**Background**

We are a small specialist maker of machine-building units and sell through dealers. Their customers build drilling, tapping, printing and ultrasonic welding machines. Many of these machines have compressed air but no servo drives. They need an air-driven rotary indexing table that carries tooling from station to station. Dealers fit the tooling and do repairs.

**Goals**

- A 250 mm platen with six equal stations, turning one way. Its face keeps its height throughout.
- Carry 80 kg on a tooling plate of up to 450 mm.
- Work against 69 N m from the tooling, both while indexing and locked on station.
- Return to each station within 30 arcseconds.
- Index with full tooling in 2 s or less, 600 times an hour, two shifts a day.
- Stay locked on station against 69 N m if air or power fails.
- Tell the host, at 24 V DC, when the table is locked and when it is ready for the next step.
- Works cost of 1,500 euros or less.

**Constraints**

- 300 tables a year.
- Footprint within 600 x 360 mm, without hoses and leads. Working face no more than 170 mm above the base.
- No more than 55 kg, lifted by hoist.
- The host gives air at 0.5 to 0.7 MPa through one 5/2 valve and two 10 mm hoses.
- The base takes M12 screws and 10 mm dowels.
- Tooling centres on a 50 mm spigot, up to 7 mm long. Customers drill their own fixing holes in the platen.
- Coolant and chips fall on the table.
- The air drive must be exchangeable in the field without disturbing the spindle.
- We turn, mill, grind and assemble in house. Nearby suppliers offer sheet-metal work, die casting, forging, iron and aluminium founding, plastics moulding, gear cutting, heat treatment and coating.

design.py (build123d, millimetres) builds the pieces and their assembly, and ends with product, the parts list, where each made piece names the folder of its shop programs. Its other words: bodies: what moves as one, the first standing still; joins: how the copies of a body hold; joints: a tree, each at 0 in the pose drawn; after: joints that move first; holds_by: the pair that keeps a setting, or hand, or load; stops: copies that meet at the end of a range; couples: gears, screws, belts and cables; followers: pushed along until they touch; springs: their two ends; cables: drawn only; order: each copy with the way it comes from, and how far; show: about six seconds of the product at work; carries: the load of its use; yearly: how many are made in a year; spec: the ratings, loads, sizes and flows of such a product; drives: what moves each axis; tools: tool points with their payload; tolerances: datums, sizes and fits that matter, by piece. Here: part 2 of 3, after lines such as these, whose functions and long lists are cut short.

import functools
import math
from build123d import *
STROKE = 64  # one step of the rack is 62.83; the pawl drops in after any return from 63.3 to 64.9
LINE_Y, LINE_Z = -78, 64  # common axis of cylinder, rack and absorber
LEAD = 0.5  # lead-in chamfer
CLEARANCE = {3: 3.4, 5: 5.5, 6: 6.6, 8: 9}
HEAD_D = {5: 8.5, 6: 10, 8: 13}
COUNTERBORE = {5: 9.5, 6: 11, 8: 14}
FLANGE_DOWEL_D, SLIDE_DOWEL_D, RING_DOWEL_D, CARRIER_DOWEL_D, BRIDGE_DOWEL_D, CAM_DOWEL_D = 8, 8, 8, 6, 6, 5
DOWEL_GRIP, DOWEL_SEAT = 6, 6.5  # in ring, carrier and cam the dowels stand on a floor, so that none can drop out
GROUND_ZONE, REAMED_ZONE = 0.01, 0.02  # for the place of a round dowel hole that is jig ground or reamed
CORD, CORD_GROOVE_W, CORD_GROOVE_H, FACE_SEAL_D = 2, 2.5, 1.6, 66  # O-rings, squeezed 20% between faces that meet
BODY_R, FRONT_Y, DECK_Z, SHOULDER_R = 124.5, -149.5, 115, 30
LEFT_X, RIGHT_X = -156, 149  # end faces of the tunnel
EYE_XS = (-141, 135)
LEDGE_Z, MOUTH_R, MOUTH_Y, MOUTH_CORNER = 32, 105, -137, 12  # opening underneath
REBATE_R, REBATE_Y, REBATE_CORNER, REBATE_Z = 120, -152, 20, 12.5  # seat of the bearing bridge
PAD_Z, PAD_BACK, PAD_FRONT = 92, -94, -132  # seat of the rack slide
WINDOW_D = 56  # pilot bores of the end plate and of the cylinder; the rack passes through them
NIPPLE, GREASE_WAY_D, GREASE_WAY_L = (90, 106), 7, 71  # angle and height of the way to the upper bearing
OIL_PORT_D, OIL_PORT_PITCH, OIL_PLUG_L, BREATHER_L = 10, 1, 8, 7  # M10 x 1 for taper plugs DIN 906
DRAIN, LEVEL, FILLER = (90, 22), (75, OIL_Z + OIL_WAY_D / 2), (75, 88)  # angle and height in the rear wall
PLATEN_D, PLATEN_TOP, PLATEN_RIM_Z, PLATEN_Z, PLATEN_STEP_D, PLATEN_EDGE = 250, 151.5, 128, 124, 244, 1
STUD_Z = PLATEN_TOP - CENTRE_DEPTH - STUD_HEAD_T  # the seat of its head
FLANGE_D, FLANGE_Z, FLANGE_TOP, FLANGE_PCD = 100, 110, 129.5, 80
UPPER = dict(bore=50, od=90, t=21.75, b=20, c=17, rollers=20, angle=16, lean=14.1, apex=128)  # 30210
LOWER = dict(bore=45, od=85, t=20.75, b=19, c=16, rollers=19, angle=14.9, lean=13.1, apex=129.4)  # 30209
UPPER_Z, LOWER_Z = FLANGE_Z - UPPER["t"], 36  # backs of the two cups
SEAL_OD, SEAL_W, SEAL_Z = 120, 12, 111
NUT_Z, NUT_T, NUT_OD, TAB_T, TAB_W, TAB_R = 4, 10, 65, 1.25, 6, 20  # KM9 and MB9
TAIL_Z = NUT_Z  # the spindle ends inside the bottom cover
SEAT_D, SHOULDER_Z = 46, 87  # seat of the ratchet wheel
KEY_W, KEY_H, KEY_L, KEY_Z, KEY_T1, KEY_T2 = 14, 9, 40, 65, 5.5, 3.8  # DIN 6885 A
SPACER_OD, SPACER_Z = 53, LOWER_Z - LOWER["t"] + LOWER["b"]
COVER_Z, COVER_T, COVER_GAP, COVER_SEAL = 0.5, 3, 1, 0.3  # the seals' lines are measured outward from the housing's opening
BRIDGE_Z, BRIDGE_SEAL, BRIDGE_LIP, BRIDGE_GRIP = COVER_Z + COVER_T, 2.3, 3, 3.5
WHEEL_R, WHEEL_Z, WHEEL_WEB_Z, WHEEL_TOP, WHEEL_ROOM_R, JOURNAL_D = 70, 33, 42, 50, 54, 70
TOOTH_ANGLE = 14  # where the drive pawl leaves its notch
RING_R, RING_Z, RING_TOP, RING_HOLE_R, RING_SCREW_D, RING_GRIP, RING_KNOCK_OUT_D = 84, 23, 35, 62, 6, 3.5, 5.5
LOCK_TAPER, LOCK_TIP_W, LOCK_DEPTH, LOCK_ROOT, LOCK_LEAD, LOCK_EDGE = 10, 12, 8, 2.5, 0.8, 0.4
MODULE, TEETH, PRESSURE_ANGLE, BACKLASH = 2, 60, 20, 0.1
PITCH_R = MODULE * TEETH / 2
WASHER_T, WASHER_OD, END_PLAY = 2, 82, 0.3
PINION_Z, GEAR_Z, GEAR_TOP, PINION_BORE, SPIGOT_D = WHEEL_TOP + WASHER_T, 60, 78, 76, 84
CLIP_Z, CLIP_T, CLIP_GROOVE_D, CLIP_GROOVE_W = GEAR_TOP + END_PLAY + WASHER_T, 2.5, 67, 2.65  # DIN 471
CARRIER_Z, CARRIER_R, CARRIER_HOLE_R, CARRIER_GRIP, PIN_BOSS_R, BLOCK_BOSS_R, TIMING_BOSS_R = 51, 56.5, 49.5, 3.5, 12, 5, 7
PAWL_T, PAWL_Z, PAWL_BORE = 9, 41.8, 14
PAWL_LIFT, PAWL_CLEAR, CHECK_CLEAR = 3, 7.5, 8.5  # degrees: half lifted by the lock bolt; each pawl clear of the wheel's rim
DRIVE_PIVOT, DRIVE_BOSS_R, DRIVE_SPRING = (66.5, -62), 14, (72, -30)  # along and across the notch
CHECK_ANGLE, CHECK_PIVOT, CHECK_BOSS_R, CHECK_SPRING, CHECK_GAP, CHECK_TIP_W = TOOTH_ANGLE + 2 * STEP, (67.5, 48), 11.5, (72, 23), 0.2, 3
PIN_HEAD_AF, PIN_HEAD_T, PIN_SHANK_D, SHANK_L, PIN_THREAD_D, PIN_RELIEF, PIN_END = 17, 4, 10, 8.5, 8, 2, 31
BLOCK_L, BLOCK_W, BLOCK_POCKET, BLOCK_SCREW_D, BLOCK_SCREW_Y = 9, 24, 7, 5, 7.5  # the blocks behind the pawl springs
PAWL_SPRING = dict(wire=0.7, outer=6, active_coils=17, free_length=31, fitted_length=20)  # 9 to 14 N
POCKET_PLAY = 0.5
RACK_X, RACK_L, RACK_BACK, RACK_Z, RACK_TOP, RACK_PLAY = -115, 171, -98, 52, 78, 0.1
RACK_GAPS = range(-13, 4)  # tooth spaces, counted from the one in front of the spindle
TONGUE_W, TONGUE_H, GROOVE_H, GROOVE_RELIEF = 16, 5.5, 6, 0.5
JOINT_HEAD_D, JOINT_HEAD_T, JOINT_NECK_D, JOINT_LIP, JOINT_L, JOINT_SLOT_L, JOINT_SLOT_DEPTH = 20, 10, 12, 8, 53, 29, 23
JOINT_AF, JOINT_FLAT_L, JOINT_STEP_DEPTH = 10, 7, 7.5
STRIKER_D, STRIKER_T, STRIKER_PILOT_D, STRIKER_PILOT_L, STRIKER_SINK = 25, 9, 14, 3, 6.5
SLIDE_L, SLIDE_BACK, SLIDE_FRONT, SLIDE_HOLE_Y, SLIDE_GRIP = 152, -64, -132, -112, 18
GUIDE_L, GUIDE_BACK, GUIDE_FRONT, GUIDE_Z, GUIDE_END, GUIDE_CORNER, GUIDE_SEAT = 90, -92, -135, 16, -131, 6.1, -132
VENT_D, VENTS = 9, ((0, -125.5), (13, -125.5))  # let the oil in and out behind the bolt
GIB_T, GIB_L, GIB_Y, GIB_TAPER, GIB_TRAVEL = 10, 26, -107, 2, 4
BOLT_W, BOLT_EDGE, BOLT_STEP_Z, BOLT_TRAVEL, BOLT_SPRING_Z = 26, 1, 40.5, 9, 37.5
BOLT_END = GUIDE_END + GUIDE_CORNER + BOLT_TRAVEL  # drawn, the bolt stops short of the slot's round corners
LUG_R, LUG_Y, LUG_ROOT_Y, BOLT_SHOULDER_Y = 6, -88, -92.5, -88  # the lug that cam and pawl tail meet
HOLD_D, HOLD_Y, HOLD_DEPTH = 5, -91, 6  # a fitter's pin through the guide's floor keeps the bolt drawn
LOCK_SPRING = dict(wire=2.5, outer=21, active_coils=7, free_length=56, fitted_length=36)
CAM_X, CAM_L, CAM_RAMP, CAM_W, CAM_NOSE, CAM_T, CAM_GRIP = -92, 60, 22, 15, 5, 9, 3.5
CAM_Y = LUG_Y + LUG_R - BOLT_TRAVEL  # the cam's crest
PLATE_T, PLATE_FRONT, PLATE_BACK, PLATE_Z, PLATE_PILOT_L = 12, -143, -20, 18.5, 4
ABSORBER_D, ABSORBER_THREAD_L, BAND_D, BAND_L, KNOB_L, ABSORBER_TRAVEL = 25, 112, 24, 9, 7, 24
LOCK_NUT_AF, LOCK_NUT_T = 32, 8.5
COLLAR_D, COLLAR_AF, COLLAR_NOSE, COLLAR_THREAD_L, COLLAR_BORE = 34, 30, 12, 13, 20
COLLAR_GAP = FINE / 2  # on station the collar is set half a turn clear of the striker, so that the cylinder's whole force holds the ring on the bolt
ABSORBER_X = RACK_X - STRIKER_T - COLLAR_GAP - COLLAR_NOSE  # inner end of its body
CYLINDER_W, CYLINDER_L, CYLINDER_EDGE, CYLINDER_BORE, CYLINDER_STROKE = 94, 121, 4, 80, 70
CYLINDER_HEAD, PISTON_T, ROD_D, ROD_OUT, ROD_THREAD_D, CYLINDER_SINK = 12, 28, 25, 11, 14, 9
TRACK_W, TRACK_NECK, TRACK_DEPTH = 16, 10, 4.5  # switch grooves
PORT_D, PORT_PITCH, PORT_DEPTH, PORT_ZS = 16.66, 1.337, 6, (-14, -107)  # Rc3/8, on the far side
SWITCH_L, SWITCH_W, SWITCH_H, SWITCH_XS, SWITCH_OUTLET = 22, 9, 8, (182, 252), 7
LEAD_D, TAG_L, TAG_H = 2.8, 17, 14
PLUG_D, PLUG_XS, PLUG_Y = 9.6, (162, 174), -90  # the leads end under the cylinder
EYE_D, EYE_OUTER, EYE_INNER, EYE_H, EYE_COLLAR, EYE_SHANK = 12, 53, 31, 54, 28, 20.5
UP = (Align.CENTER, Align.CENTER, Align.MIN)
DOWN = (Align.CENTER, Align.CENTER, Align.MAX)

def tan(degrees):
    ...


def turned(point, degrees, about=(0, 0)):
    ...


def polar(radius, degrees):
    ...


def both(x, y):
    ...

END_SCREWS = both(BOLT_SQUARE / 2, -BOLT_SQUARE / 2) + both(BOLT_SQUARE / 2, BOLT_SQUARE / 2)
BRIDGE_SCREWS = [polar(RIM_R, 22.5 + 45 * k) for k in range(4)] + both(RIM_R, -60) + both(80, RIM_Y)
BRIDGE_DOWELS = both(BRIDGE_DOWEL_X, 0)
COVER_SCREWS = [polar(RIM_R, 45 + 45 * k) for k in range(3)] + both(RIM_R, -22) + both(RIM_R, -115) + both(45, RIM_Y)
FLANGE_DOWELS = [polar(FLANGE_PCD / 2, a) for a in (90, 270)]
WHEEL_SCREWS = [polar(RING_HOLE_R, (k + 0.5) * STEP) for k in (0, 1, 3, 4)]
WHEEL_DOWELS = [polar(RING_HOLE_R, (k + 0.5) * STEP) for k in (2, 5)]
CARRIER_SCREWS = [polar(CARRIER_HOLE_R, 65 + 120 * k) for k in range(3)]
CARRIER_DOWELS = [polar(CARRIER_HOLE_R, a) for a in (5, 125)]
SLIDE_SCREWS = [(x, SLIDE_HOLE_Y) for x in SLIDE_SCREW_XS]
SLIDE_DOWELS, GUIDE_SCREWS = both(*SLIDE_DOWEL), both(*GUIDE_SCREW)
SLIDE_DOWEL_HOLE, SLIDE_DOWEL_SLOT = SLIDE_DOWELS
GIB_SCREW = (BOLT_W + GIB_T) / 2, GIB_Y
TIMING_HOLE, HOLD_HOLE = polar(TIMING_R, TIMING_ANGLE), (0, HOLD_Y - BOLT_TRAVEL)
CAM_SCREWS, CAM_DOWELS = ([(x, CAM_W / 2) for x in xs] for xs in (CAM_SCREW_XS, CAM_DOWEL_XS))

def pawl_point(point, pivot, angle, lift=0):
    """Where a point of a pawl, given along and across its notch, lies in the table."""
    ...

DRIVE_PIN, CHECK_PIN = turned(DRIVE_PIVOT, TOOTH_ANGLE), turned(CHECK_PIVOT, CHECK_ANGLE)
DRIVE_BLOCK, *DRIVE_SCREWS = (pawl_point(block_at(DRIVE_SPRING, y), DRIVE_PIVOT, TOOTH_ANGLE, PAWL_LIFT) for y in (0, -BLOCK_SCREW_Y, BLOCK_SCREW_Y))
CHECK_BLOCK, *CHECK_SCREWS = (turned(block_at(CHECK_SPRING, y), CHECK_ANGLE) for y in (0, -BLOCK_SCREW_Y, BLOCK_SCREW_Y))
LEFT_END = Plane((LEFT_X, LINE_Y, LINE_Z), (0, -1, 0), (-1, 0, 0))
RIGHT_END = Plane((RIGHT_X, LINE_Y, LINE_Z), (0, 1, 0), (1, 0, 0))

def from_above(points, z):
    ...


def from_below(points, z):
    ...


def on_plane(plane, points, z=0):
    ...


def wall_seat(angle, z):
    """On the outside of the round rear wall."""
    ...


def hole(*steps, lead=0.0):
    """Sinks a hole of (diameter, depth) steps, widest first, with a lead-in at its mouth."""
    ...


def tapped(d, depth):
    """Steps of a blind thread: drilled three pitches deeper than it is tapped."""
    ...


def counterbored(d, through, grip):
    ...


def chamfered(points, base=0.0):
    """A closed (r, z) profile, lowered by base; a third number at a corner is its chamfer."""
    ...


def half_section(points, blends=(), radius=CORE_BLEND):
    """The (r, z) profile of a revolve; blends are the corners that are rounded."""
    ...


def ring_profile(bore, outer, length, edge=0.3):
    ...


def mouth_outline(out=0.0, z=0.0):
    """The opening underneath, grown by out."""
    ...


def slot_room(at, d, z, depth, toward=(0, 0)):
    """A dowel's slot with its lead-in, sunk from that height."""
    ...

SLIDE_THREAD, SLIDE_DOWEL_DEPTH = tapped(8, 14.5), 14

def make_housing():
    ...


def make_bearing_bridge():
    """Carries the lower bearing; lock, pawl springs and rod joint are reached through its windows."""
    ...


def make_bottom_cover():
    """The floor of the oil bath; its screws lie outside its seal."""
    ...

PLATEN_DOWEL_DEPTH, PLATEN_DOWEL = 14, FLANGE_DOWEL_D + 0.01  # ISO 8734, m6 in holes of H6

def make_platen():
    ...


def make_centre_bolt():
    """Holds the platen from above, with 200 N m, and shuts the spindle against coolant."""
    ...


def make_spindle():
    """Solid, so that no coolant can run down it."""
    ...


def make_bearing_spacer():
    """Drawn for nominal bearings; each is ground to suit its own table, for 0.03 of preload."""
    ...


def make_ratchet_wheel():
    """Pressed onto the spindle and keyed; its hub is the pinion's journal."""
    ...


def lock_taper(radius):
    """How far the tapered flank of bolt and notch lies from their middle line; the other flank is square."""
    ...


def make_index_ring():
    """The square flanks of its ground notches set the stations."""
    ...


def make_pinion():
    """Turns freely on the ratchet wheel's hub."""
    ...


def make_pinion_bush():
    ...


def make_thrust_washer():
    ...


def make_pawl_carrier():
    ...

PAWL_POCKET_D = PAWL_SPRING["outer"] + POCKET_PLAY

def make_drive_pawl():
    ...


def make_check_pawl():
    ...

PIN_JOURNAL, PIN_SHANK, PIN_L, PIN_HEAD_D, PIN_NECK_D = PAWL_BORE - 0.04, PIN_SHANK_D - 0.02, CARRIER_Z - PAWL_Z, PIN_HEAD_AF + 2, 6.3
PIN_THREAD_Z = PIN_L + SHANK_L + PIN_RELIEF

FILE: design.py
PIN_PROFILE = chamfered([(0, -PIN_HEAD_T), (PIN_HEAD_D / 2, -PIN_HEAD_T, LEAD), (PIN_HEAD_D / 2, 0), (PIN_JOURNAL / 2, 0), (PIN_JOURNAL / 2, PIN_L), (PIN_SHANK / 2, PIN_L),
                         (PIN_SHANK / 2, PIN_L + SHANK_L, LEAD), (PIN_NECK_D / 2, PIN_L + SHANK_L), (PIN_NECK_D / 2, PIN_THREAD_Z), (PIN_THREAD_D / 2, PIN_THREAD_Z),
                         (PIN_THREAD_D / 2, PIN_END, 0.8), (0, PIN_END)])


def pin_hexagon():
    with BuildSketch() as hexagon:
        RegularPolygon(PIN_HEAD_AF / 2, 6, major_radius=False)
    return hexagon.sketch


def make_pawl_pin():
    """A shoulder screw: it goes into the housing, or through the carrier into a lock nut."""
    with BuildPart() as pin:
        revolve(half_section(PIN_PROFILE), Axis.Z)
        extrude(pin_hexagon(), PIN_END + 1, both=True, mode=Mode.INTERSECT)
    return pin.part


BLOCK_HOLES = [(0, -BLOCK_SCREW_Y), (0, BLOCK_SCREW_Y)]


def make_spring_block():
    """Comes off from below when a pawl's spring is renewed."""
    with BuildPart() as block:
        Box(BLOCK_L, BLOCK_W, PIN_L, align=UP)
        with Locations(Location((-BLOCK_L / 2, 0, PAWL_T / 2), (0, -90, 0))):
            hole((PAWL_POCKET_D, BLOCK_POCKET))
        with Locations(*from_below(BLOCK_HOLES, 0)):
            hole((CLEARANCE[BLOCK_SCREW_D], PIN_L))
    return block.part


def coil(spring):
    with BuildPart() as tube:
        Cylinder(spring["outer"] / 2, spring["fitted_length"], align=UP)
        Hole(spring["outer"] / 2 - spring["wire"])
    return tube.part


def make_pawl_spring():
    return coil(PAWL_SPRING)


def make_lock_spring():
    return coil(LOCK_SPRING)


# The rack's own origin is the middle of its striker end, on the rod's axis.
RACK_PITCH_Y, RACK_UNDER, RACK_OVER = -PITCH_R - LINE_Y, RACK_Z - LINE_Z, RACK_TOP - RACK_PLAY - LINE_Z
RACK_GAP_XS = [k * math.pi * MODULE - RACK_X for k in RACK_GAPS]
RACK_CAM_SCREWS, RACK_CAM_DOWELS = ([(x + CAM_X - RACK_X, y + CAM_Y - LINE_Y) for x, y in holes] for holes in (CAM_SCREWS, CAM_DOWELS))
RACK_CAM_THREAD, RACK_DOWEL_DEPTH, STRIKER_THREAD = tapped(5, 10.5), 11, tapped(6, 15.5)
JOINT_PLAY, JOINT_SLOT_CORNER = 0.1, 4.2
JOINT_SLOT_X = RACK_L - JOINT_LIP - JOINT_HEAD_T - JOINT_PLAY  # the face that the joint pushes on


def joint_slot():
    with BuildSketch() as slot:
        with Locations((JOINT_SLOT_X, 0)):
            RectangleRounded(JOINT_HEAD_T + JOINT_PLAY, JOINT_SLOT_L, JOINT_SLOT_CORNER, align=(Align.MIN, Align.CENTER))
        with Locations((RACK_L, 0)):
            Rectangle(2 * JOINT_LIP + 4, JOINT_NECK_D + 1)
    return slot.sketch


def joint_step():
    """The slot's lips end this much higher, so that the unbolted cylinder can be lowered in its window and unhooked from outside."""
    with BuildSketch() as step:
        with Locations((JOINT_SLOT_X, 0)):
            RectangleRounded(JOINT_SLOT_L, JOINT_SLOT_L, JOINT_SLOT_CORNER, align=(Align.MIN, Align.CENTER))
    return step.sketch


@functools.cache
def make_rack():
    """Its back bears on the slide's wall against the thrust of the teeth, and its tongue keeps it there."""
    back, tips, tongue = RACK_BACK - LINE_Y, RACK_PITCH_Y + MODULE, (TONGUE_W - RACK_PLAY) / 2
    with BuildPart() as rack:
        with BuildSketch(Plane.YZ):
            Polygon((back, RACK_UNDER), (tips, RACK_UNDER), (tips, RACK_OVER), (tongue, RACK_OVER), (tongue, RACK_OVER + TONGUE_H), (-tongue, RACK_OVER + TONGUE_H),
                    (-tongue, RACK_OVER), (back, RACK_OVER), align=None)
        extrude(amount=RACK_L)
        with BuildSketch(Plane.XY.offset(RACK_UNDER)):
            half = lambda y: (math.pi * MODULE / 2 + BACKLASH) / 2 + y * tan(PRESSURE_ANGLE)
            root = -1.25 * MODULE
            with Locations(*[(x, RACK_PITCH_Y) for x in RACK_GAP_XS]):
                Polygon((-half(root), root), (half(root), root), (half(MODULE), MODULE), (-half(MODULE), MODULE), align=None)
        extrude(amount=RACK_OVER - RACK_UNDER, mode=Mode.SUBTRACT)
        extrude(Plane.XY.offset(RACK_UNDER) * joint_slot(), JOINT_SLOT_DEPTH, mode=Mode.SUBTRACT)
        extrude(Plane.XY.offset(RACK_UNDER) * joint_step(), JOINT_STEP_DEPTH, mode=Mode.SUBTRACT)
        with Locations(*from_below(RACK_CAM_SCREWS, RACK_UNDER)):
            hole(*RACK_CAM_THREAD)
        with Locations(*from_below(RACK_CAM_DOWELS, RACK_UNDER)):
            hole((CAM_DOWEL_D, RACK_DOWEL_DEPTH), lead=LEAD)
        with Locations(Rot(0, -90, 0)):
            hole((STRIKER_PILOT_D, STRIKER_PILOT_L + 0.5), *STRIKER_THREAD, lead=LEAD)
    return rack.part


CAM_HOLE = counterbored(5, CAM_T, CAM_GRIP)


def cam_outline(stock=0.0):
    """Stock lies on crest and ramp, which are ground."""
    with BuildSketch() as outline:
        Polygon((0, -stock), (CAM_L - CAM_RAMP, -stock), (CAM_L, CAM_W - CAM_NOSE - stock), (CAM_L, CAM_W), (0, CAM_W), align=None)
        fillet(outline.vertices().sort_by_distance((CAM_L - CAM_RAMP, 0))[0], 10)
        fillet([v for v in outline.vertices() if not 0 < v.X < CAM_L], 1)
    return outline.sketch


@functools.cache
def make_lock_cam():
    """Draws the lock bolt in the second half of the return."""
    with BuildPart() as cam:
        extrude(cam_outline(), CAM_T)
        with Locations(*from_below(CAM_SCREWS, 0)):
            hole(*CAM_HOLE)
        with Locations(*from_above(CAM_DOWELS, CAM_T)):
            hole((CAM_DOWEL_D, DOWEL_SEAT), lead=LEAD)
    return cam.part


STRIKER_PROFILE = chamfered([(CLEARANCE[6] / 2, -STRIKER_PILOT_L), (STRIKER_PILOT_D / 2 - 0.03, -STRIKER_PILOT_L, LEAD), (STRIKER_PILOT_D / 2 - 0.03, 0),
                             (STRIKER_D / 2, 0), (STRIKER_D / 2, STRIKER_T, LEAD), (COUNTERBORE[6] / 2, STRIKER_T), (COUNTERBORE[6] / 2, STRIKER_T - STRIKER_SINK),
                             (CLEARANCE[6] / 2, STRIKER_T - STRIKER_SINK)])


def make_striker_pad():
    with BuildPart() as pad:
        revolve(half_section(STRIKER_PROFILE), Axis.Z)
    return pad.part


JOINT_FLAT_Z = JOINT_HEAD_T + JOINT_LIP + 1
JOINT_THREAD_Z = JOINT_FLAT_Z + JOINT_FLAT_L + 1
JOINT_PROFILE = chamfered([(0, 0), (JOINT_HEAD_D / 2, 0, LEAD), (JOINT_HEAD_D / 2, JOINT_HEAD_T, LEAD), (JOINT_NECK_D / 2, JOINT_HEAD_T), (JOINT_NECK_D / 2, JOINT_THREAD_Z),
                           (ROD_THREAD_D / 2, JOINT_THREAD_Z), (ROD_THREAD_D / 2, JOINT_L, 1), (0, JOINT_L)])


def make_rod_joint():
    """Its head floats in the rack's T-slot; it is set to length and locked in the rod on the bench."""
    with BuildPart() as joint:
        revolve(half_section(JOINT_PROFILE), Axis.Z)
        with Locations(*[(0, side * (JOINT_AF / 2 + 1), JOINT_FLAT_Z) for side in (-1, 1)]):  # spanner flats
            Box(JOINT_NECK_D, 2, JOINT_FLAT_L, align=UP, mode=Mode.SUBTRACT)
    return joint.part


SLIDE_WALL_Y, GUIDE_THREAD, SLIDE_HOLE = RACK_BACK - RACK_PLAY / 2, tapped(8, 14.5), counterbored(8, PAD_Z - RACK_Z, SLIDE_GRIP)


@functools.cache
def make_rack_slide():
    """Its origin lies level with its underside, on the spindle's axis."""
    roof, top = RACK_TOP - RACK_Z, PAD_Z - RACK_Z
    near, far = LINE_Y - TONGUE_W / 2 - GROOVE_RELIEF, LINE_Y + TONGUE_W / 2
    with BuildPart() as slide:
        with BuildSketch(Plane.YZ):
            Polygon(*chamfered([(SLIDE_FRONT, 0), (SLIDE_WALL_Y, 0), (SLIDE_WALL_Y, roof), (near, roof, LEAD), (near, roof + GROOVE_H), (far, roof + GROOVE_H),
                                (far, roof, LEAD), (SLIDE_BACK, roof), (SLIDE_BACK, top), (SLIDE_FRONT, top)]), align=None)
        extrude(amount=SLIDE_L / 2, both=True)
        with Locations(*from_below(SLIDE_SCREWS, 0)):
            hole(*SLIDE_HOLE)
        with Locations(*from_below(GUIDE_SCREWS, 0)):
            hole(*GUIDE_THREAD)
        with Locations(*from_below(SLIDE_DOWELS, 0), *from_above([SLIDE_DOWEL_HOLE], top)):
            hole((SLIDE_DOWEL_D, top), lead=LEAD)
        add(slot_room(SLIDE_DOWEL_SLOT, SLIDE_DOWEL_D, top, SLIDE_DOWEL_DEPTH, SLIDE_DOWEL_HOLE), mode=Mode.SUBTRACT)  # for the housing's second dowel
    return slide.part


def gib_wall(y):
    """A point of the slanted wall that the gib lies against."""
    return BOLT_W / 2 + GIB_T + (y - GIB_Y) * tan(GIB_TAPER), y


def guide_slot():
    mouth = GUIDE_BACK + 16
    with BuildSketch() as slot:
        Polygon((-BOLT_W / 2, GUIDE_END), gib_wall(GUIDE_END), gib_wall(mouth), (-BOLT_W / 2, mouth), align=None)
        fillet(slot.vertices(), GUIDE_CORNER)
    return slot.sketch


def gib_screw_slot():
    with BuildSketch() as slot:
        with Locations(GIB_SCREW):
            SlotCenterToCenter(GIB_TRAVEL, CLEARANCE[5], rotation=90)
    return slot.sketch


GUIDE_DOWEL_DEPTH, GUIDE_HOLE = 14, counterbored(8, RACK_Z - GUIDE_Z, SLIDE_GRIP)
BOLT_POCKET_D = LOCK_SPRING["outer"] + POCKET_PLAY


@functools.cache
def make_lock_guide():
    """Guides the lock bolt and its gib; its lip keeps the rack in the slide."""
    top = RACK_Z - GUIDE_Z
    with BuildPart() as guide:
        with Locations((0, GUIDE_FRONT)):
            Box(GUIDE_L, GUIDE_BACK - GUIDE_FRONT, top, align=(Align.CENTER, Align.MIN, Align.MIN))
        extrude(Plane.XY.offset(RING_Z - GUIDE_Z) * guide_slot(), top, mode=Mode.SUBTRACT)
        extrude(gib_screw_slot(), top, mode=Mode.SUBTRACT)
        with Locations(Location((0, GUIDE_BACK, BOLT_SPRING_Z - GUIDE_Z), (-90, 0, 0))):
            hole((BOLT_POCKET_D, GUIDE_BACK - GUIDE_SEAT))  # the spring's seat
        with Locations(*from_below(VENTS, 0)):
            hole((VENT_D, RING_Z - GUIDE_Z))
        with Locations(*from_below([HOLD_HOLE], 0)):
            hole((HOLD_D, RING_Z - GUIDE_Z))
        with Locations(*from_below(GUIDE_SCREWS, 0)):
            hole(*GUIDE_HOLE)
        with Locations(*from_above(SLIDE_DOWELS, top)):
            hole((SLIDE_DOWEL_D, GUIDE_DOWEL_DEPTH), lead=LEAD)
    return guide.part


# The lock bolt's own origin lies on its underside, below the middle of its lug.
BOLT_HALF, BOLT_H, BOLT_NOSE_H = BOLT_W / 2 - 0.015, RACK_Z - RING_Z - 0.1, BOLT_STEP_Z - RING_Z
BOLT_TIP_Y, BOLT_REAR_Y, BOLT_POCKET_Y = LOCK_DEPTH - RING_R - LUG_Y, BOLT_END - LUG_Y, GUIDE_SEAT + LOCK_SPRING["fitted_length"] - LUG_Y
BOLT_ROOT = 3.1


def bolt_outline(stock=0.0):
    """Seen from above; stock lies on the flanks that are ground."""
    shoulder = BOLT_SHOULDER_Y - LUG_Y
    side, tip = BOLT_HALF + stock, LOCK_TIP_W / 2 + stock
    with BuildSketch() as outline:
        Polygon(*chamfered([(side, BOLT_REAR_Y, BOLT_EDGE), (side, shoulder), (tip, shoulder), (tip, BOLT_TIP_Y, LOCK_EDGE), (-tip, BOLT_TIP_Y, LOCK_LEAD),
                            (-lock_taper(-BOLT_SHOULDER_Y) - stock, shoulder), (-side, shoulder), (-side, BOLT_REAR_Y, BOLT_EDGE)]), align=None)
        fillet([v for v in outline.vertices() if abs(v.Y - shoulder) < 1e-6 and abs(v.X) < BOLT_HALF - 1], BOLT_ROOT)
    return outline.sketch


def bolt_step():
    """What is cut away above the nose, round the lug."""
    root = LUG_ROOT_Y - LUG_Y
    with BuildSketch() as step:
        with Locations((0, root)):
            Rectangle(2 * BOLT_W, BOLT_W, align=(Align.CENTER, Align.MIN))
        SlotCenterPoint((0, root), (0, 0), 2 * LUG_R, mode=Mode.SUBTRACT)
        fillet([v for v in step.vertices() if abs(v.Y - root) < 1e-6 and abs(v.X) < BOLT_HALF], BOLT_ROOT)
    return step.sketch


@functools.cache
def make_lock_bolt():
    """The ring runs against its square flank, which cannot push it out; the tapered flank takes up the play."""
    with BuildPart() as bolt:
        extrude(bolt_outline(), BOLT_H)
        extrude(Plane.XY.offset(BOLT_NOSE_H) * bolt_step(), BOLT_H, mode=Mode.SUBTRACT)
        with Locations(Location((0, BOLT_REAR_Y, BOLT_SPRING_Z - RING_Z), (90, 0, 0))):
            hole((BOLT_POCKET_D, BOLT_POCKET_Y - BOLT_REAR_Y))
        with Locations(*from_below([(0, HOLD_Y - LUG_Y)], 0)):
            hole((HOLD_D, HOLD_DEPTH))
    return bolt.part


GIB_THREAD = tapped(5, 10.5)


def gib_outline(stock=0.0):
    """About its screw; stock lies on both sides, which are ground."""
    wall = lambda y: (gib_wall(GIB_Y + y)[0] - GIB_SCREW[0] + stock, y)
    with BuildSketch() as outline:
        Polygon((-GIB_T / 2 - stock, -GIB_L / 2), wall(-GIB_L / 2), wall(GIB_L / 2), (-GIB_T / 2 - stock, GIB_L / 2), align=None)
    return outline.sketch


def make_lock_gib():
    """A wedge beside the bolt, slid in until the bolt has 0.005 of play and clamped from below."""
    with BuildPart() as gib:
        extrude(gib_outline(), BOLT_H)
        with Locations(*from_below([(0, 0)], 0)):
            hole(*GIB_THREAD)
    return gib.part


def plate_outline():
    """Follows the end of the tunnel, round the absorber's axis."""
    near, far, low, high = LINE_Y - PLATE_FRONT, LINE_Y - PLATE_BACK, PLATE_Z - LINE_Z, DECK_Z - LINE_Z
    crown = LINE_Y - FRONT_Y - SHOULDER_R - 1
    knee = (near, high - SHOULDER_R + math.sqrt(SHOULDER_R**2 - (near - crown) ** 2))
    with BuildSketch() as outline:
        with BuildLine():
            Polyline((crown, high), (far, high), (far, low), (near, low), knee)
            RadiusArc(knee, (crown, high), -SHOULDER_R)
        make_face()
    return outline.sketch


PLATE_PILOT = WINDOW_D - 0.2


@functools.cache
def make_end_plate():
    with BuildPart() as plate:
        extrude(plate_outline(), PLATE_T, dir=(0, 0, 1))
        chamfer(plate.edges().group_by(Axis.Z)[-1], LEAD)
        Cylinder(PLATE_PILOT / 2, PLATE_PILOT_L, align=DOWN)
        chamfer(plate.edges().group_by(Axis.Z)[0], LEAD)
        Hole(ABSORBER_D / 2)
        with Locations(*END_SCREWS):
            Hole(CLEARANCE[8] / 2)
    return plate.part


COLLAR_RELIEF_D, COLLAR_RELIEF_L, COLLAR_FLAT_L = ABSORBER_D + 0.5, 3, 10
COLLAR_PROFILE = chamfered([(COLLAR_BORE / 2, -COLLAR_NOSE), (COLLAR_D / 2, -COLLAR_NOSE, LEAD), (COLLAR_D / 2, COLLAR_THREAD_L, LEAD), (ABSORBER_D / 2, COLLAR_THREAD_L),
                            (ABSORBER_D / 2, COLLAR_RELIEF_L), (COLLAR_RELIEF_D / 2, COLLAR_RELIEF_L), (COLLAR_RELIEF_D / 2, 0), (COLLAR_BORE / 2, 0)])


def make_stop_collar():
    """Stops a rack that runs on past the station, 1 mm before the absorber bottoms; it is set with the absorber from outside."""
    with BuildPart() as collar:
        revolve(half_section(COLLAR_PROFILE), Axis.Z)
        with Locations(*from_above(both(COLLAR_AF / 2 + 2, 0), -COLLAR_NOSE)):
            Box(4, COLLAR_D, COLLAR_FLAT_L, align=UP, mode=Mode.SUBTRACT)
    return collar.part


# Bought parts

def bearing_cup(size):
    slope = tan(size["angle"])
    with BuildPart() as cup:
        Cylinder(size["od"] / 2, size["c"], align=UP)
        fillet(cup.edges().filter_by(GeomType.CIRCLE).sort_by(Axis.Z)[0], 1.5)
        Cone(0.04 + size["apex"] * slope, 0.04 + (size["c"] + size["apex"]) * slope, size["c"], align=UP, mode=Mode.SUBTRACT)
    return cup.part


def bearing_cone(size):
    """Inner ring, rollers and cage."""
    roller, lean, t, b, apex = 9.4, size["lean"], size["t"], size["b"], size["apex"]
    own = size["angle"] - lean
    low, high, long = t - 0.87 * b, t - 0.19 * b, 0.68 * b
    r_low, r_high = ((z + apex) * tan(lean - own) + 0.05 for z in (low, high))
    reach = (apex + (low + high) / 2) / math.cos(math.radians(lean - own))
    cage, flare = (size["bore"] + size["od"]) / 4 + 0.2 * roller, 0.41 * b * tan(lean)
    with BuildPart() as cone:
        with Locations((0, 0, (low + high) / 2)):
            Cone(cage - flare, cage + flare, 0.82 * b)
            Cone(cage - flare - 1.1, cage + flare - 1.1, 0.82 * b, mode=Mode.SUBTRACT)
        with Locations(*[Rot(0, 0, 360 * k / size["rollers"]) * Pos(0, 0, -apex) * Rot(0, lean, 0) * Pos(0, 0, reach) for k in range(size["rollers"])]):
            Cone((reach - long / 2) * tan(own), (reach + long / 2) * tan(own), long)
        revolve(half_section(chamfered([(size["bore"] / 2, t - b), (r_low + 1.1, t - b), (r_low + 1.1, low), (r_low, low), (r_high, high), (r_high + 3.3, high),
                                        (r_high + 3.3, t), (size["bore"] / 2, t, 1.2)])), Axis.Z)
    return cone.part


def make_upper_cup():
    return bearing_cup(UPPER)


def make_upper_cone():
    return bearing_cone(UPPER)


def make_lower_cup():
    return bearing_cup(LOWER)


def make_lower_cone():
    return bearing_cone(LOWER)


def make_spindle_seal():
    r, h, w = FLANGE_D / 2, (SEAL_OD - FLANGE_D) / 2, SEAL_W
    case = [(0.93, 0), (1, 0.1), (1, 0.9), (0.93, 1), (0.76, 1), (0.72, 0.95), (0.72, 0.28)]
    lip = [(0.3, 0.28), (0.25, 0.42), (0.3, 0.56), (0.4, 0.62), (0.4, 0.72), (0.36, 0.88), (0.3, 0.95), (0.23, 0.95), (0, 0.72), (0.205, 0.28), (0.22, 0)]
    with BuildPart() as seal:
        revolve(half_section([(r + a * h, b * w) for a, b in case] + [(r + a * w, b * w) for a, b in lip]), Axis.Z)
    return seal.part


def make_face_seal():
    with BuildPart() as seal:
        Torus(FACE_SEAL_D / 2, CORD / 2)
    return seal.part


def rim_seal(line):
    """An O-ring as it lies in a groove of the bearing bridge."""
    with BuildPart() as seal:
        with BuildSketch(Plane.XZ):
            with Locations((MOUTH_R + line, 0)):
                Circle(CORD / 2)
        sweep(path=mouth_outline(line).wire())
    return seal.part


def make_bridge_seal():
    return rim_seal(BRIDGE_SEAL)


def make_cover_seal():
    return rim_seal(COVER_SEAL)


def make_spindle_nut():
    with BuildPart() as nut:
        revolve(half_section([(LOWER["bore"] / 2, 0), (NUT_OD / 2, 0), (NUT_OD / 2, NUT_T - 2.5), (28, NUT_T), (LOWER["bore"] / 2, NUT_T)]), Axis.Z)
        with PolarLocations(NUT_OD / 2, 4):
            Box(5, TAB_W, NUT_T, align=UP, mode=Mode.SUBTRACT)
    return nut.part


def make_tab_washer():
    with BuildPart() as washer:
        with BuildSketch():
            Circle(28.5)
            with PolarLocations(30, 17):
                Rectangle(5, 5)
            Circle(LOWER["bore"] / 2 + 0.1, mode=Mode.SUBTRACT)
            with Locations((TAB_R, 0)):
                Rectangle(5, TAB_W, align=(Align.MIN, Align.CENTER))
        extrude(amount=TAB_T)
        with Locations((NUT_OD / 2 - TAB_T / 2, 0)):  # the tab that is bent into the nut
            Box(TAB_T, 5, 5, align=DOWN)
    return washer.part


def make_key():
    with BuildPart() as key:
        with BuildSketch():
            SlotOverall(KEY_L, KEY_W)
        extrude(amount=KEY_H)
        chamfer(key.edges().filter_by(Plane.XY), 0.5)
    return key.part


def make_circlip():
    inner, width, lug, gap = CLIP_GROOVE_D / 2, 6.6, 8.1, 7.7
    with BuildPart() as clip:
        with BuildSketch():
            with Locations((0, 0.2 * width)):
                Circle(inner + 0.8 * width)
            Rectangle(gap + 12, inner + lug, align=(Align.CENTER, Align.MAX))
            Circle(inner + lug, mode=Mode.INTERSECT)
            Circle(inner, mode=Mode.SUBTRACT)
            Rectangle(gap, inner + 2 * lug, align=(Align.CENTER, Align.MAX), mode=Mode.SUBTRACT)
            with Locations(*both(gap / 2 + 3, -inner - 4.5)):
                Circle(1.5, mode=Mode.SUBTRACT)
        extrude(amount=CLIP_T)
    return clip.part

@functools.cache
def make_cap_screw(d, length):
    with BuildPart() as screw:
        revolve(half_section(chamfered([(0, -length), (d / 2, -length, 0.6), (d / 2, 0), (HEAD_D[d] / 2, 0), (HEAD_D[d] / 2, d, d / 11), (0, d)])), Axis.Z)
        with BuildSketch(Plane.XY.offset(d)):
            RegularPolygon({5: 4, 6: 5, 8: 6}[d] / 2, 6, major_radius=False)
        extrude(amount=-0.55 * d, mode=Mode.SUBTRACT)
    return screw.part


def make_countersunk_screw():
    with BuildPart() as screw:
        revolve(half_section([(0, -10), (1.2, -10), (1.5, -9.7), (1.5, -1.86), (3.36, 0), (0, 0)]), Axis.Z)
        with BuildSketch():
            RegularPolygon(1, 6, major_radius=False)
        extrude(amount=-1.3, mode=Mode.SUBTRACT)
    return screw.part


@functools.cache
def make_dowel(d, length):
    with BuildPart() as dowel:
        Cylinder(d / 2, length, align=UP)
        chamfer(dowel.edges().filter_by(GeomType.CIRCLE), d / 10)
    return dowel.part


def hexagon_nut(d, across, height):
    corner = across / math.sqrt(3)
    drop = (corner - across / 2) * tan(30)
    with BuildPart() as nut:
        with BuildSketch():
            RegularPolygon(across / 2, 6, major_radius=False)
        extrude(amount=height)
        revolve(half_section([(d / 2, 0), (across / 2 - 0.3, 0), (corner + 0.1, drop + 0.2), (corner + 0.1, height - drop - 0.2), (across / 2 - 0.3, height), (d / 2, height)]),
                Axis.Z, mode=Mode.INTERSECT)
    return nut.part


ROD_NUT_T = 7


def make_rod_nut():
    return hexagon_nut(ROD_THREAD_D, 21, ROD_NUT_T)


def make_pin_nut():
    with BuildPart() as nut:
        add(hexagon_nut(PIN_THREAD_D, 13, 6.8))
        revolve(half_section(chamfered([(PIN_THREAD_D / 2, 6.8), (6.1, 6.8), (6.1, 9.2, 0.9), (PIN_THREAD_D / 2, 9.2)])), Axis.Z)
    return nut.part


WASHERS = {5: (5.3, 10, 1), 8: (8.4, 16, 1.6)}  # ISO 7089: bore, outside, thickness


def make_plain_washer(d):
    bore, outside, t = WASHERS[d]
    with BuildPart() as washer:
        Cylinder(outside / 2, t, align=UP)
        Hole(bore / 2)
    return washer.part


def make_absorber_nut():
    return hexagon_nut(ABSORBER_D, LOCK_NUT_AF, LOCK_NUT_T)


def make_absorber_body():
    top = ABSORBER_THREAD_L + BAND_L
    with BuildPart() as body:
        revolve(half_section(chamfered([(4.03, 0), (ABSORBER_D / 2, 0, LEAD), (ABSORBER_D / 2, ABSORBER_THREAD_L, 0.3), (BAND_D / 2, ABSORBER_THREAD_L), (BAND_D / 2, top),
                                        (0, top), (0, 60), (4.03, 60)])), Axis.Z)
        with Locations((0, 0, top)):
            with PolarLocations(BAND_D / 2, 9, -45, 180):  # ticks of the damping scale
                Box(0.6, 0.5, 3, align=DOWN, mode=Mode.SUBTRACT)
    return body.part


def make_absorber_knob():
    with BuildPart() as knob:
        Cylinder(BAND_D / 2, KNOB_L, align=UP)
        chamfer(knob.edges().filter_by(GeomType.CIRCLE), 0.5)
        with PolarLocations(BAND_D / 2, 40, 4.5):  # knurl
            Box(0.8, 0.8, KNOB_L, rotation=(0, 0, 45), align=UP, mode=Mode.SUBTRACT)
        with Locations(Rot(0, 0, 20) * Location((BAND_D / 2, 0, KNOB_L / 2), (0, 90, 0))):  # its locking screw
            hole((2.5, 2))
    return knob.part


def make_absorber_plunger():
    with BuildPart() as plunger:
        revolve(half_section(chamfered([(0, -COLLAR_NOSE), (9, -COLLAR_NOSE, 1), (9, -1), (4, -1), (4, 55), (0, 55)])), Axis.Z)
    return plunger.part


TRACK = [(-TRACK_W / 2, 0), (-TRACK_NECK / 2, -2), (-TRACK_NECK / 2 - 1, -TRACK_DEPTH), (TRACK_NECK / 2 + 1, -TRACK_DEPTH), (TRACK_NECK / 2, -2), (TRACK_W / 2, 0)]
ROOM_L = CYLINDER_STROKE + PISTON_T


def make_cylinder_body():
    """Extruded barrel with its head and rear cover; the rod comes out at z = 0, the ports face -x."""
    with BuildPart() as body:
        with BuildSketch() as section:
            Rectangle(CYLINDER_W, CYLINDER_W)
            chamfer(section.vertices(), CYLINDER_EDGE)
            with PolarLocations(CYLINDER_W / 2, 3, -90, 270):
                Polygon(*[(y, -x) for x, y in TRACK][::-1], align=None, mode=Mode.SUBTRACT)
        extrude(amount=-CYLINDER_L)
        Cylinder(WINDOW_D / 2 - 0.03, 3, align=UP)  # centring boss
        chamfer(body.edges().group_by(Axis.Z)[-1], LEAD)
        with Locations((0, 0, -CYLINDER_HEAD)):
            hole((CYLINDER_BORE, ROOM_L))
        with Locations((0, 0, 3)):
            hole((ROD_D + 0.05, CYLINDER_HEAD + 3))
        with Locations(*from_below(END_SCREWS, -CYLINDER_L)):
            hole((COUNTERBORE[8], CYLINDER_SINK), (CLEARANCE[8], CYLINDER_L))
        with Locations(*from_below([(0, 0)], -CYLINDER_L)):
            hole((CYLINDER_BORE, 2))  # the rear cover lies sunk in the barrel
        with Locations(*[Location((-CYLINDER_W / 2, 0, z), (0, -90, 0)) for z in PORT_ZS]):
            hole((PORT_D, PORT_DEPTH), (7, CYLINDER_W / 4))
    return body.part


ROD_END = CYLINDER_HEAD + CYLINDER_STROKE + ROD_OUT  # from the piston's front face
SEAL_CORD, SEAL_GROOVE_R = 5.3, CYLINDER_BORE / 2 - 4.5


def make_piston_rod():
    """Piston and rod, from the piston's front face."""
    r = CYLINDER_BORE / 2 - 0.05
    with BuildPart() as rod:
        revolve(half_section([(0, -PISTON_T), (r - 8, -PISTON_T), (r - 8, 7 - PISTON_T), (r, 7 - PISTON_T), (r, -18), (r - 5, -18), (r - 5, -13), (r, -13), (r, -11), (SEAL_GROOVE_R, -11),
                              (SEAL_GROOVE_R, -4), (r, -4), (r, -2), (r - 8, -2), (r - 8, 0), (ROD_D / 2, 0), (ROD_D / 2, ROD_END), (0, ROD_END)]), Axis.Z)
        with Locations((0, 0, ROD_END)):
            hole((ROD_THREAD_D, 22))
            with Locations(*both(ROD_D / 2, 0)):
                Box(3, ROD_D, 7, align=DOWN, mode=Mode.SUBTRACT)
    return rod.part


def make_piston_magnet():
    with BuildPart() as magnet:
        revolve(half_section(ring_profile(CYLINDER_BORE - 10.1, CYLINDER_BORE - 1, 5)), Axis.Z)
    return magnet.part


def make_piston_seal():
    with BuildPart() as seal:
        Torus(SEAL_GROOVE_R + SEAL_CORD / 2, SEAL_CORD / 2)
    return seal.part


def make_throttle():
    """Elbow meter-out valve with a push-in socket."""
    with BuildPart() as throttle:
        Cylinder(PORT_D / 2, PORT_DEPTH - 0.5, align=DOWN)
        with BuildSketch():
            RegularPolygon(19 / 2, 6, major_radius=False)
        extrude(amount=5)
        revolve(half_section([(0, 5), (10, 5), (10, 25), (6, 25), (6, 29), (3, 29), (3, 33), (7, 33), (7, 38), (0, 38)]), Axis.Z)
        with Locations(Location((0, 0, 15), (0, 90, 0))):
            Cylinder(8.5, 30, align=UP)
        with Locations(Location((30, 0, 15), (0, 90, 0))):
            hole((10, 17), (7, 30))
        with Locations(*from_below([(0, 0)], -PORT_DEPTH)):
            hole((7, PORT_DEPTH + 18))
    return throttle.part


def make_reed_switch():
    """Its foot slides in the cylinder's groove, where its screw clamps it."""
    with BuildPart() as switch:
        with BuildSketch(Plane.YZ):
            Polygon(*TRACK[1:-1], (SWITCH_W / 2, -2), (SWITCH_W / 2, SWITCH_H - 1), (-SWITCH_W / 2, SWITCH_H - 1), (-SWITCH_W / 2, -2), align=None)
        extrude(amount=SWITCH_L / 2, both=True)
        chamfer(switch.edges().group_by(Axis.Z)[-1], 0.7)
        with Locations((SWITCH_OUTLET, 0, 0)):
            Box(7, 7, SWITCH_H + 1, align=UP)
        with Locations((SWITCH_OUTLET - 2, -SWITCH_W / 2 - 1, 0)):
            Cylinder(4.5, SWITCH_H - 1, align=UP)
        with Locations((SWITCH_OUTLET - 2, -SWITCH_W / 2 - 1.5, SWITCH_H - 1)):
            hole((2.5, SWITCH_H - 1))
    return switch.part


def make_switch_screw():
    with BuildPart() as screw:
        revolve(half_section(chamfered([(0, -6), (1.25, -6), (1.25, 0), (2.3, 0), (2.3, 1.8, 0.8), (0, 1.8)])), Axis.Z)
        with Locations((0, 0, 1.8)):
            with PolarLocations(0, 2, 0, 180):
                Box(2.6, 0.6, 1, align=DOWN, mode=Mode.SUBTRACT)
    return screw.part


def make_cable_tag():
    with BuildPart() as tag:
        with BuildSketch():
            Circle(LEAD_D / 2 + 0.3)
            Rectangle(TAG_L, 0.6, align=(Align.MIN, Align.CENTER))
            Circle(LEAD_D / 2, mode=Mode.SUBTRACT)
        extrude(amount=TAG_H / 2, both=True)
    return tag.part


def make_lead_plug():
    """Moulded onto the lead, with a knurled coupling screw and three keyed pins."""
    r = PLUG_D / 2
    with BuildPart() as plug:
        revolve(half_section(chamfered([(0, 0), (2.3, 0), (3.2, 8), (r - 0.5, 9), (r - 0.5, 20), (r, 20, 0.4), (r, 27, 0.4), (4, 27), (4, 33), (3, 33), (3, 28), (0, 28)])), Axis.Z)
        with Locations(*from_above([polar(1.7, a) for a in (0, 90, 180)], 28)):
            Cylinder(0.5, 4, align=UP)
    return plug.part


def make_eye_bolt():
    wire = (EYE_OUTER - EYE_INNER) / 2
    with BuildPart() as bolt:
        revolve(half_section(chamfered([(0, -EYE_SHANK), (EYE_D / 2, -EYE_SHANK, 1), (EYE_D / 2, 0), (EYE_COLLAR / 2, 0), (EYE_COLLAR / 2, 7), (EYE_COLLAR / 2 - 2.5, 9.5), (0, 10.5)])), Axis.Z)
        with Locations(Location((0, 0, EYE_H - EYE_OUTER / 2), (90, 0, 0))):
            Torus(EYE_OUTER / 2 - wire / 2, wire / 2)
    return bolt.part


def make_grease_nipple():
    with BuildPart() as nipple:
        revolve(half_section([(1.25, -5.5), (3.4, -5.5), (4, -4.9), (4, 0), (3, 0), (3, 3), (2.45, 4.4), (2.45, 5.8), (3.25, 6.8), (3.25, 7.9), (1.6, 10.5), (0, 10.5), (0, 3), (1.25, 3)]), Axis.Z)
        with BuildSketch():
            RegularPolygon(4.5, 6, major_radius=False)
            Circle(1.25, mode=Mode.SUBTRACT)
        extrude(amount=3)
    return nipple.part


def make_oil_plug():
    """It seals in its taper thread."""
    with BuildPart() as plug:
        Cylinder(OIL_PORT_D / 2, OIL_PLUG_L, align=DOWN)
        chamfer(plug.edges().filter_by(GeomType.CIRCLE), 0.6 * OIL_PORT_PITCH)
        with BuildSketch():
            RegularPolygon(5 / 2, 6, major_radius=False)
        extrude(amount=-4, mode=Mode.SUBTRACT)
    return plug.part


def make_breather():
    """A sintered disc in a hexagon; it comes out for filling."""
    with BuildPart() as breather:
        revolve(half_section(chamfered([(0, -BREATHER_L), (OIL_PORT_D / 2, -BREATHER_L, 0.6), (OIL_PORT_D / 2, 1), (5.5, 1), (5.5, 6.5, 1), (0, 6.5)])), Axis.Z)
        with BuildSketch(Plane.XY.offset(1)):
            RegularPolygon(13 / 2, 6, major_radius=False)
        extrude(amount=4)
        with Locations(*from_below([(0, 0)], -BREATHER_L)):
            hole((6, BREATHER_L + 4))
    return breather.part


# Places
SPINDLE_TURN = Rot(0, 0, TOOTH_ANGLE)
ALONG_X = Rot(0, 90, 0)
PAWL_MID = PAWL_Z + PAWL_T / 2
PISTON_X = RIGHT_X + CYLINDER_HEAD + CYLINDER_STROKE - STROKE


def on_line(x):
    """On the rod's axis, with z toward the absorber."""
    return LEFT_END.offset(LEFT_X - x).location


def turned_places(places):
    return [SPINDLE_TURN * place for place in places]


DRIVE_SEAT = pawl_point(DRIVE_SPRING, DRIVE_PIVOT, TOOTH_ANGLE, PAWL_LIFT)
CHECK_SEAT = turned(CHECK_SPRING, CHECK_ANGLE)
DRIVE_FLOOR, CHECK_FLOOR = (tuple(s + d for s, d in zip(seat, polar(PAWL_SPRING["fitted_length"], a)))
                            for seat, a in ((DRIVE_SEAT, TOOTH_ANGLE - PAWL_LIFT), (CHECK_SEAT, CHECK_ANGLE)))
SWITCH_Z = LINE_Z + CYLINDER_W / 2
TAG_PLACES = [Plane((275, -59, 122), (-0.27, -0.86, -0.43), (0.85, 0, -0.53)), Plane((291, -116, 113), (-1, -0.15, 0), (0.1, -0.35, -1))]

if __name__ == "__main__":
    m8x30, m8x25, m8x130 = (make_cap_screw(8, length) for length in (30, 25, 130))
    m6x16, m6x12, m5x16, m5x12 = (make_cap_screw(d, length) for d in (6, 5) for length in (16, 12))
    dowel_8, platen_dowel = (make_dowel(d, 24) for d in (SLIDE_DOWEL_D, PLATEN_DOWEL))
    ring_dowel, carrier_dowel, bridge_dowel, cam_dowel = (make_dowel(d, 16) for d in (RING_DOWEL_D, CARRIER_DOWEL_D, BRIDGE_DOWEL_D, CAM_DOWEL_D))
    washer, pin, block, spring, sunk = make_thrust_washer(), make_pawl_pin(), make_spring_block(), make_pawl_spring(), make_countersunk_screw()
    eye, nut, switch, switch_screw, tag = make_eye_bolt(), make_absorber_nut(), make_reed_switch(), make_switch_screw(), make_cable_tag()
    throttle, oil_plug, plug, face_seal = make_throttle(), make_oil_plug(), make_lead_plug(), make_face_seal()
    assembly = Compound(children=[
        Location() * make_housing(),  # Housing-1
        Pos(0, 0, UPPER_Z) * make_upper_cup(),  # Upper cup-1
        Pos(0, 0, SEAL_Z + SEAL_W) * Rot(180, 0, 0) * make_spindle_seal(),  # Spindle seal-1
        SPINDLE_TURN * Pos(0, 0, PLATEN_Z) * make_platen(),  # Platen-1
        SPINDLE_TURN * Pos(0, 0, TAIL_Z) * make_spindle(),  # Spindle-1
        SPINDLE_TURN * Pos(0, 0, STUD_Z) * make_centre_bolt(),  # Centre bolt-1
        *[place * platen_dowel for place in turned_places(from_above(FLANGE_DOWELS, FLANGE_TOP - 12))],  # Platen dowel
        Pos(0, 0, FLANGE_TOP - CORD_GROOVE_H / 2) * face_seal,  # Face seal-1
        Pos(0, 0, UPPER_Z) * make_upper_cone(),  # Upper cone-1
        SPINDLE_TURN * Pos(SEAT_D / 2 - KEY_T1, 0, KEY_Z) * ALONG_X * make_key(),  # Key-1
        SPINDLE_TURN * Pos(0, 0, WHEEL_Z) * make_ratchet_wheel(),  # Ratchet wheel-1
        Rot(0, 0, -90) * Pos(0, 0, RING_Z) * make_index_ring(),  # Index ring-1
        *[place * m6x12 for place in turned_places(from_below(WHEEL_SCREWS, WHEEL_Z - RING_GRIP))],  # Ring screw
        *[place * ring_dowel for place in turned_places(from_above(WHEEL_DOWELS, WHEEL_Z - DOWEL_GRIP))],  # Ring dowel
        *[Pos(0, 0, z) * washer for z in (WHEEL_TOP, CLIP_Z - WASHER_T)],  # Thrust washer
        Pos(0, 0, CLIP_Z) * make_circlip(),  # Circlip-1
        Pos(0, 0, SPACER_Z) * make_bearing_spacer(),  # Bearing spacer-1
        Pos(0, 0, LOWER_Z) * Rot(180, 0, 0) * make_lower_cone(),  # Lower cone-1
        SPINDLE_TURN * Pos(0, 0, NUT_Z + NUT_T) * make_tab_washer(),  # Tab washer-1
        SPINDLE_TURN * Pos(0, 0, NUT_Z) * make_spindle_nut(),  # Spindle nut-1
        Pos(0, 0, PINION_Z) * make_pinion(),  # Pinion-1
        Pos(0, 0, PINION_Z) * make_pinion_bush(),  # Pinion bush-1
        Pos(0, 0, CARRIER_Z) * make_pawl_carrier(),  # Pawl carrier-1
        *[place * m5x12 for place in from_below(CARRIER_SCREWS, GEAR_Z - CARRIER_GRIP)],  # Carrier screw
        *[place * carrier_dowel for place in from_above(CARRIER_DOWELS, GEAR_Z - DOWEL_GRIP)],  # Carrier dowel
        Pos(*DRIVE_PIN, PAWL_Z) * Rot(0, 0, TOOTH_ANGLE - PAWL_LIFT) * make_drive_pawl(),  # Drive pawl-1
        Pos(*CHECK_PIN, PAWL_Z) * Rot(0, 0, CHECK_ANGLE) * make_check_pawl(),  # Check pawl-1
        *[place * pin for place in from_above([DRIVE_PIN, CHECK_PIN], PAWL_Z)],  # Pawl pin
        Pos(*DRIVE_PIN, GEAR_Z) * make_plain_washer(PIN_THREAD_D),  # Pin washer-1
        Pos(*DRIVE_PIN, GEAR_Z + WASHERS[PIN_THREAD_D][2]) * make_pin_nut(),  # Pin nut-1
        Pos(*DRIVE_BLOCK, PAWL_Z) * Rot(0, 0, TOOTH_ANGLE - PAWL_LIFT) * block,  # Spring block-1
        Pos(*CHECK_BLOCK, PAWL_Z) * Rot(0, 0, CHECK_ANGLE) * block,  # Spring block-2
        *[place * m5x16 for place in from_below(DRIVE_SCREWS + CHECK_SCREWS, PAWL_Z)],  # Block screw
        Pos(*DRIVE_SEAT, PAWL_MID) * Rot(0, 0, TOOTH_ANGLE - PAWL_LIFT) * ALONG_X * spring,  # Pawl spring-1
        Pos(*CHECK_SEAT, PAWL_MID) * Rot(0, 0, CHECK_ANGLE) * ALONG_X * spring,  # Pawl spring-2
        Pos(0, 0, RACK_Z) * make_rack_slide(),  # Rack slide-1
        *[place * m8x30 for place in from_below(SLIDE_SCREWS, PAD_Z - SLIDE_GRIP)],  # Slide screw
        *[place * dowel_8 for place in from_above(SLIDE_DOWELS, PAD_Z - 12)],  # Slide dowel
        Pos(RACK_X, LINE_Y, LINE_Z) * make_rack(),  # Rack-1
        Pos(CAM_X, CAM_Y, RACK_Z - CAM_T) * make_lock_cam(),  # Lock cam-1
        *[Pos(CAM_X, CAM_Y) * place * m5x12 for place in from_below(CAM_SCREWS, RACK_Z - CAM_GRIP)],  # Cam screw
        *[Pos(CAM_X, CAM_Y) * place * cam_dowel for place in from_above(CAM_DOWELS, RACK_Z - DOWEL_GRIP)],  # Cam dowel
        on_line(RACK_X) * make_striker_pad(),  # Striker pad-1
        on_line(RACK_X - STRIKER_T + STRIKER_SINK) * m6x16,  # Striker screw-1
        Pos(RACK_X + JOINT_SLOT_X, LINE_Y, LINE_Z) * ALONG_X * make_rod_joint(),  # Rod joint-1
        on_line(PISTON_X - ROD_END) * make_rod_nut(),  # Rod nut-1
        Pos(0, 0, GUIDE_Z) * make_lock_guide(),  # Lock guide-1
        *[place * m8x30 for place in from_below(GUIDE_SCREWS, RACK_Z - SLIDE_GRIP)],  # Guide screw
        *[place * dowel_8 for place in from_above(SLIDE_DOWELS, RACK_Z - 12)],  # Guide dowel
        Pos(0, LUG_Y, RING_Z) * make_lock_bolt(),  # Lock bolt-1
        Pos(0, GUIDE_SEAT, BOLT_SPRING_Z) * Rot(-90, 0, 0) * make_lock_spring(),  # Lock spring-1
        Pos(*GIB_SCREW, RING_Z) * make_lock_gib(),  # Lock gib-1
        Pos(*GIB_SCREW, GUIDE_Z) * Rot(180, 0, 0) * make_plain_washer(5),  # Gib washer-1
        Pos(*GIB_SCREW, GUIDE_Z - WASHERS[5][2]) * Rot(180, 0, 0) * m5x16,  # Gib screw-1
        Pos(0, 0, BRIDGE_Z) * make_bearing_bridge(),  # Bearing bridge-1
        Pos(0, 0, REBATE_Z - CORD_GROOVE_H / 2) * make_bridge_seal(),  # Bridge seal-1
        Pos(0, 0, LOWER_Z) * Rot(180, 0, 0) * make_lower_cup(),  # Lower cup-1
        *[place * m5x12 for place in from_below(BRIDGE_SCREWS, REBATE_Z - BRIDGE_GRIP)],  # Bridge screw
        *[place * bridge_dowel for place in from_above(BRIDGE_DOWELS, BRIDGE_Z + 1)],  # Bridge dowel
        Pos(0, 0, BRIDGE_Z + CORD_GROOVE_H / 2) * make_cover_seal(),  # Cover seal-1
        Pos(0, 0, COVER_Z) * make_bottom_cover(),  # Bottom cover-1
        *[place * sunk for place in from_below(COVER_SCREWS, COVER_Z)],  # Cover screw
        on_line(RIGHT_X - CORD_GROOVE_H / 2) * face_seal,  # Face seal-2
        on_line(LEFT_X + CORD_GROOVE_H / 2) * face_seal,  # Face seal-3
        on_line(RIGHT_X) * make_cylinder_body(),  # Cylinder body-1
        on_line(PISTON_X) * make_piston_rod(),  # Piston rod-1
        on_line(PISTON_X + 18) * make_piston_magnet(),  # Piston magnet-1
        on_line(PISTON_X + 7.5) * make_piston_seal(),  # Piston seal-1
        *[place * m8x130 for place in on_plane(RIGHT_END, END_SCREWS, CYLINDER_L - CYLINDER_SINK)],  # Cylinder screw
        *[Plane((RIGHT_X - z, LINE_Y + CYLINDER_W / 2, LINE_Z), (0, 0, -1), (0, 1, 0)).location * throttle for z in PORT_ZS],  # Throttle
        *[Pos(x, LINE_Y, SWITCH_Z) * switch for x in SWITCH_XS],  # Reed switch
        *[Pos(x + SWITCH_OUTLET - 2, LINE_Y - SWITCH_W / 2 - 1.5, SWITCH_Z + SWITCH_H - 1) * switch_screw for x in SWITCH_XS],  # Switch screw
        *[place.location * tag for place in TAG_PLACES],  # Cable tag
        *[Pos(x, PLUG_Y, PLUG_D / 2) * Rot(-90, 0, 0) * plug for x in PLUG_XS],  # Lead plug
        on_line(LEFT_X) * make_end_plate(),  # End plate-1
        *[place * m8x25 for place in on_plane(LEFT_END, END_SCREWS, PLATE_T)],  # Plate screw
        on_line(ABSORBER_X) * make_absorber_body(),  # Absorber body-1
        on_line(ABSORBER_X - ABSORBER_THREAD_L - BAND_L) * make_absorber_knob(),  # Absorber knob-1
        on_line(ABSORBER_X + COLLAR_GAP) * make_absorber_plunger(),  # Absorber plunger-1
        on_line(ABSORBER_X) * make_stop_collar(),  # Stop collar-1
        *[on_line(LEFT_X - PLATE_T - k * LOCK_NUT_T) * Rot(0, 0, turn) * nut for k, turn in enumerate((15, 45))],  # Absorber nut
        *[Pos(x, LINE_Y, DECK_Z) * eye for x in EYE_XS],  # Eye bolt
        wall_seat(*NIPPLE).location * make_grease_nipple(),  # Grease nipple-1
        *[wall_seat(*port).location * oil_plug for port in (DRAIN, LEVEL)],  # Oil plug
        wall_seat(*FILLER).location * make_breather(),  # Breather-1
    ])


def made(material, finish, **more):
    return {"material": material, "finish": finish, **more}


def bought(name, material, finish, grams, **more):
    return {"bought": name, "material": material, "finish": finish, "grams": grams, **more}


def screw(size):
    return {"bought": "ISO4762 " + size, "finish": "blackened steel"}


def thread(male, d, pitch, start, end):
    return {"male": male, "d": d, "pitch": pitch, "from": list(start), "to": list(end)}


def axial_thread(male, d, pitch, start, end):
    return [thread(male, d, pitch, (0, 0, start), (0, 0, end))]


def copies(name, count):
    return [f"{name}-{k + 1}" for k in range(count)]


def put(names, way=None, travel=None):
    step = {"put": names if isinstance(names, list) else [names]}
    return {**step, "from": way, "travel": travel} if way else step


def group(name, *steps):
    return {"group": name, "steps": list(steps)}


def pressed(names, into):
    return [[name, into, "press"] for name in names]


def dowelled(points, z, seat, register, zone=REAMED_ZONE):
    """Dowel holes, named at that height, whose places are held from the piece's seat and its register."""
    return {"datums": [list(seat), list(register)], "features": [{"at": [round(x, 2), round(y, 2), z], "position": zone} for x, y in points]}


def lead(*points):
    """A switch lead through points on the frame, each with the way that it runs there."""
    ways = [(Vector(b) - Vector(a)).normalized() for a, b in zip(points[:1] + points[:-1], points[1:] + points[-1:])]
    return {"d": LEAD_D, "finish": "grey plastic", "through": [["frame", [round(v, 2) for v in p], [round(v, 3) for v in way]] for p, way in zip(points, ways)]}


def hank(start, end, radius, turns, phase):
    """The turns in which the spare length of a lead is wound up."""
    axis = Plane(start, (0, 1, 0), Vector(end) - Vector(start))
    length, count = math.dist(start, end), 6 * turns
    return tuple(tuple(axis.from_local_coords((*polar(radius, phase + 60 * k), length * k / count))) for k in range(count + 1))


IRON, CASE, TOOL, C45 = "cast iron", "case-hardening steel 16MnCr5", "tool steel O1", "steel C45"
WHITE = "#e4e4dc paint"
CYLINDER = f"compact air cylinder {CYLINDER_BORE} x {CYLINDER_STROKE}, double-acting, magnet piston, front centring boss, ports Rc3/8 taper thread, 1 MPa"
ABSORBER = "adjustable hydraulic shock absorber M25x1.5, stroke 25, 100 J"
UPPER_BEARING, LOWER_BEARING = "taper roller bearing 30210, 50 x 90 x 21.75", "taper roller bearing 30209, 45 x 85 x 20.75"
SWITCH = "reed switch for cylinder grooves, two-wire, 5 to 30 V DC 100 mA, with clamp screw and 2 m lead"
ABOVE, BELOW, LEFT, RIGHT, BEHIND = [0, 0, 1], [0, 0, -1], [-1, 0, 0], [1, 0, 0], [0, 1, 0]
HANK = ((266, -143, 48), (228, -148, 14))
OUTLETS = [(x + SWITCH_OUTLET, LINE_Y, SWITCH_Z + SWITCH_H + 1) for x in SWITCH_XS]
PUSH = 0.5 * math.pi * CYLINDER_BORE**2 / 4  # N at 0.5 MPa
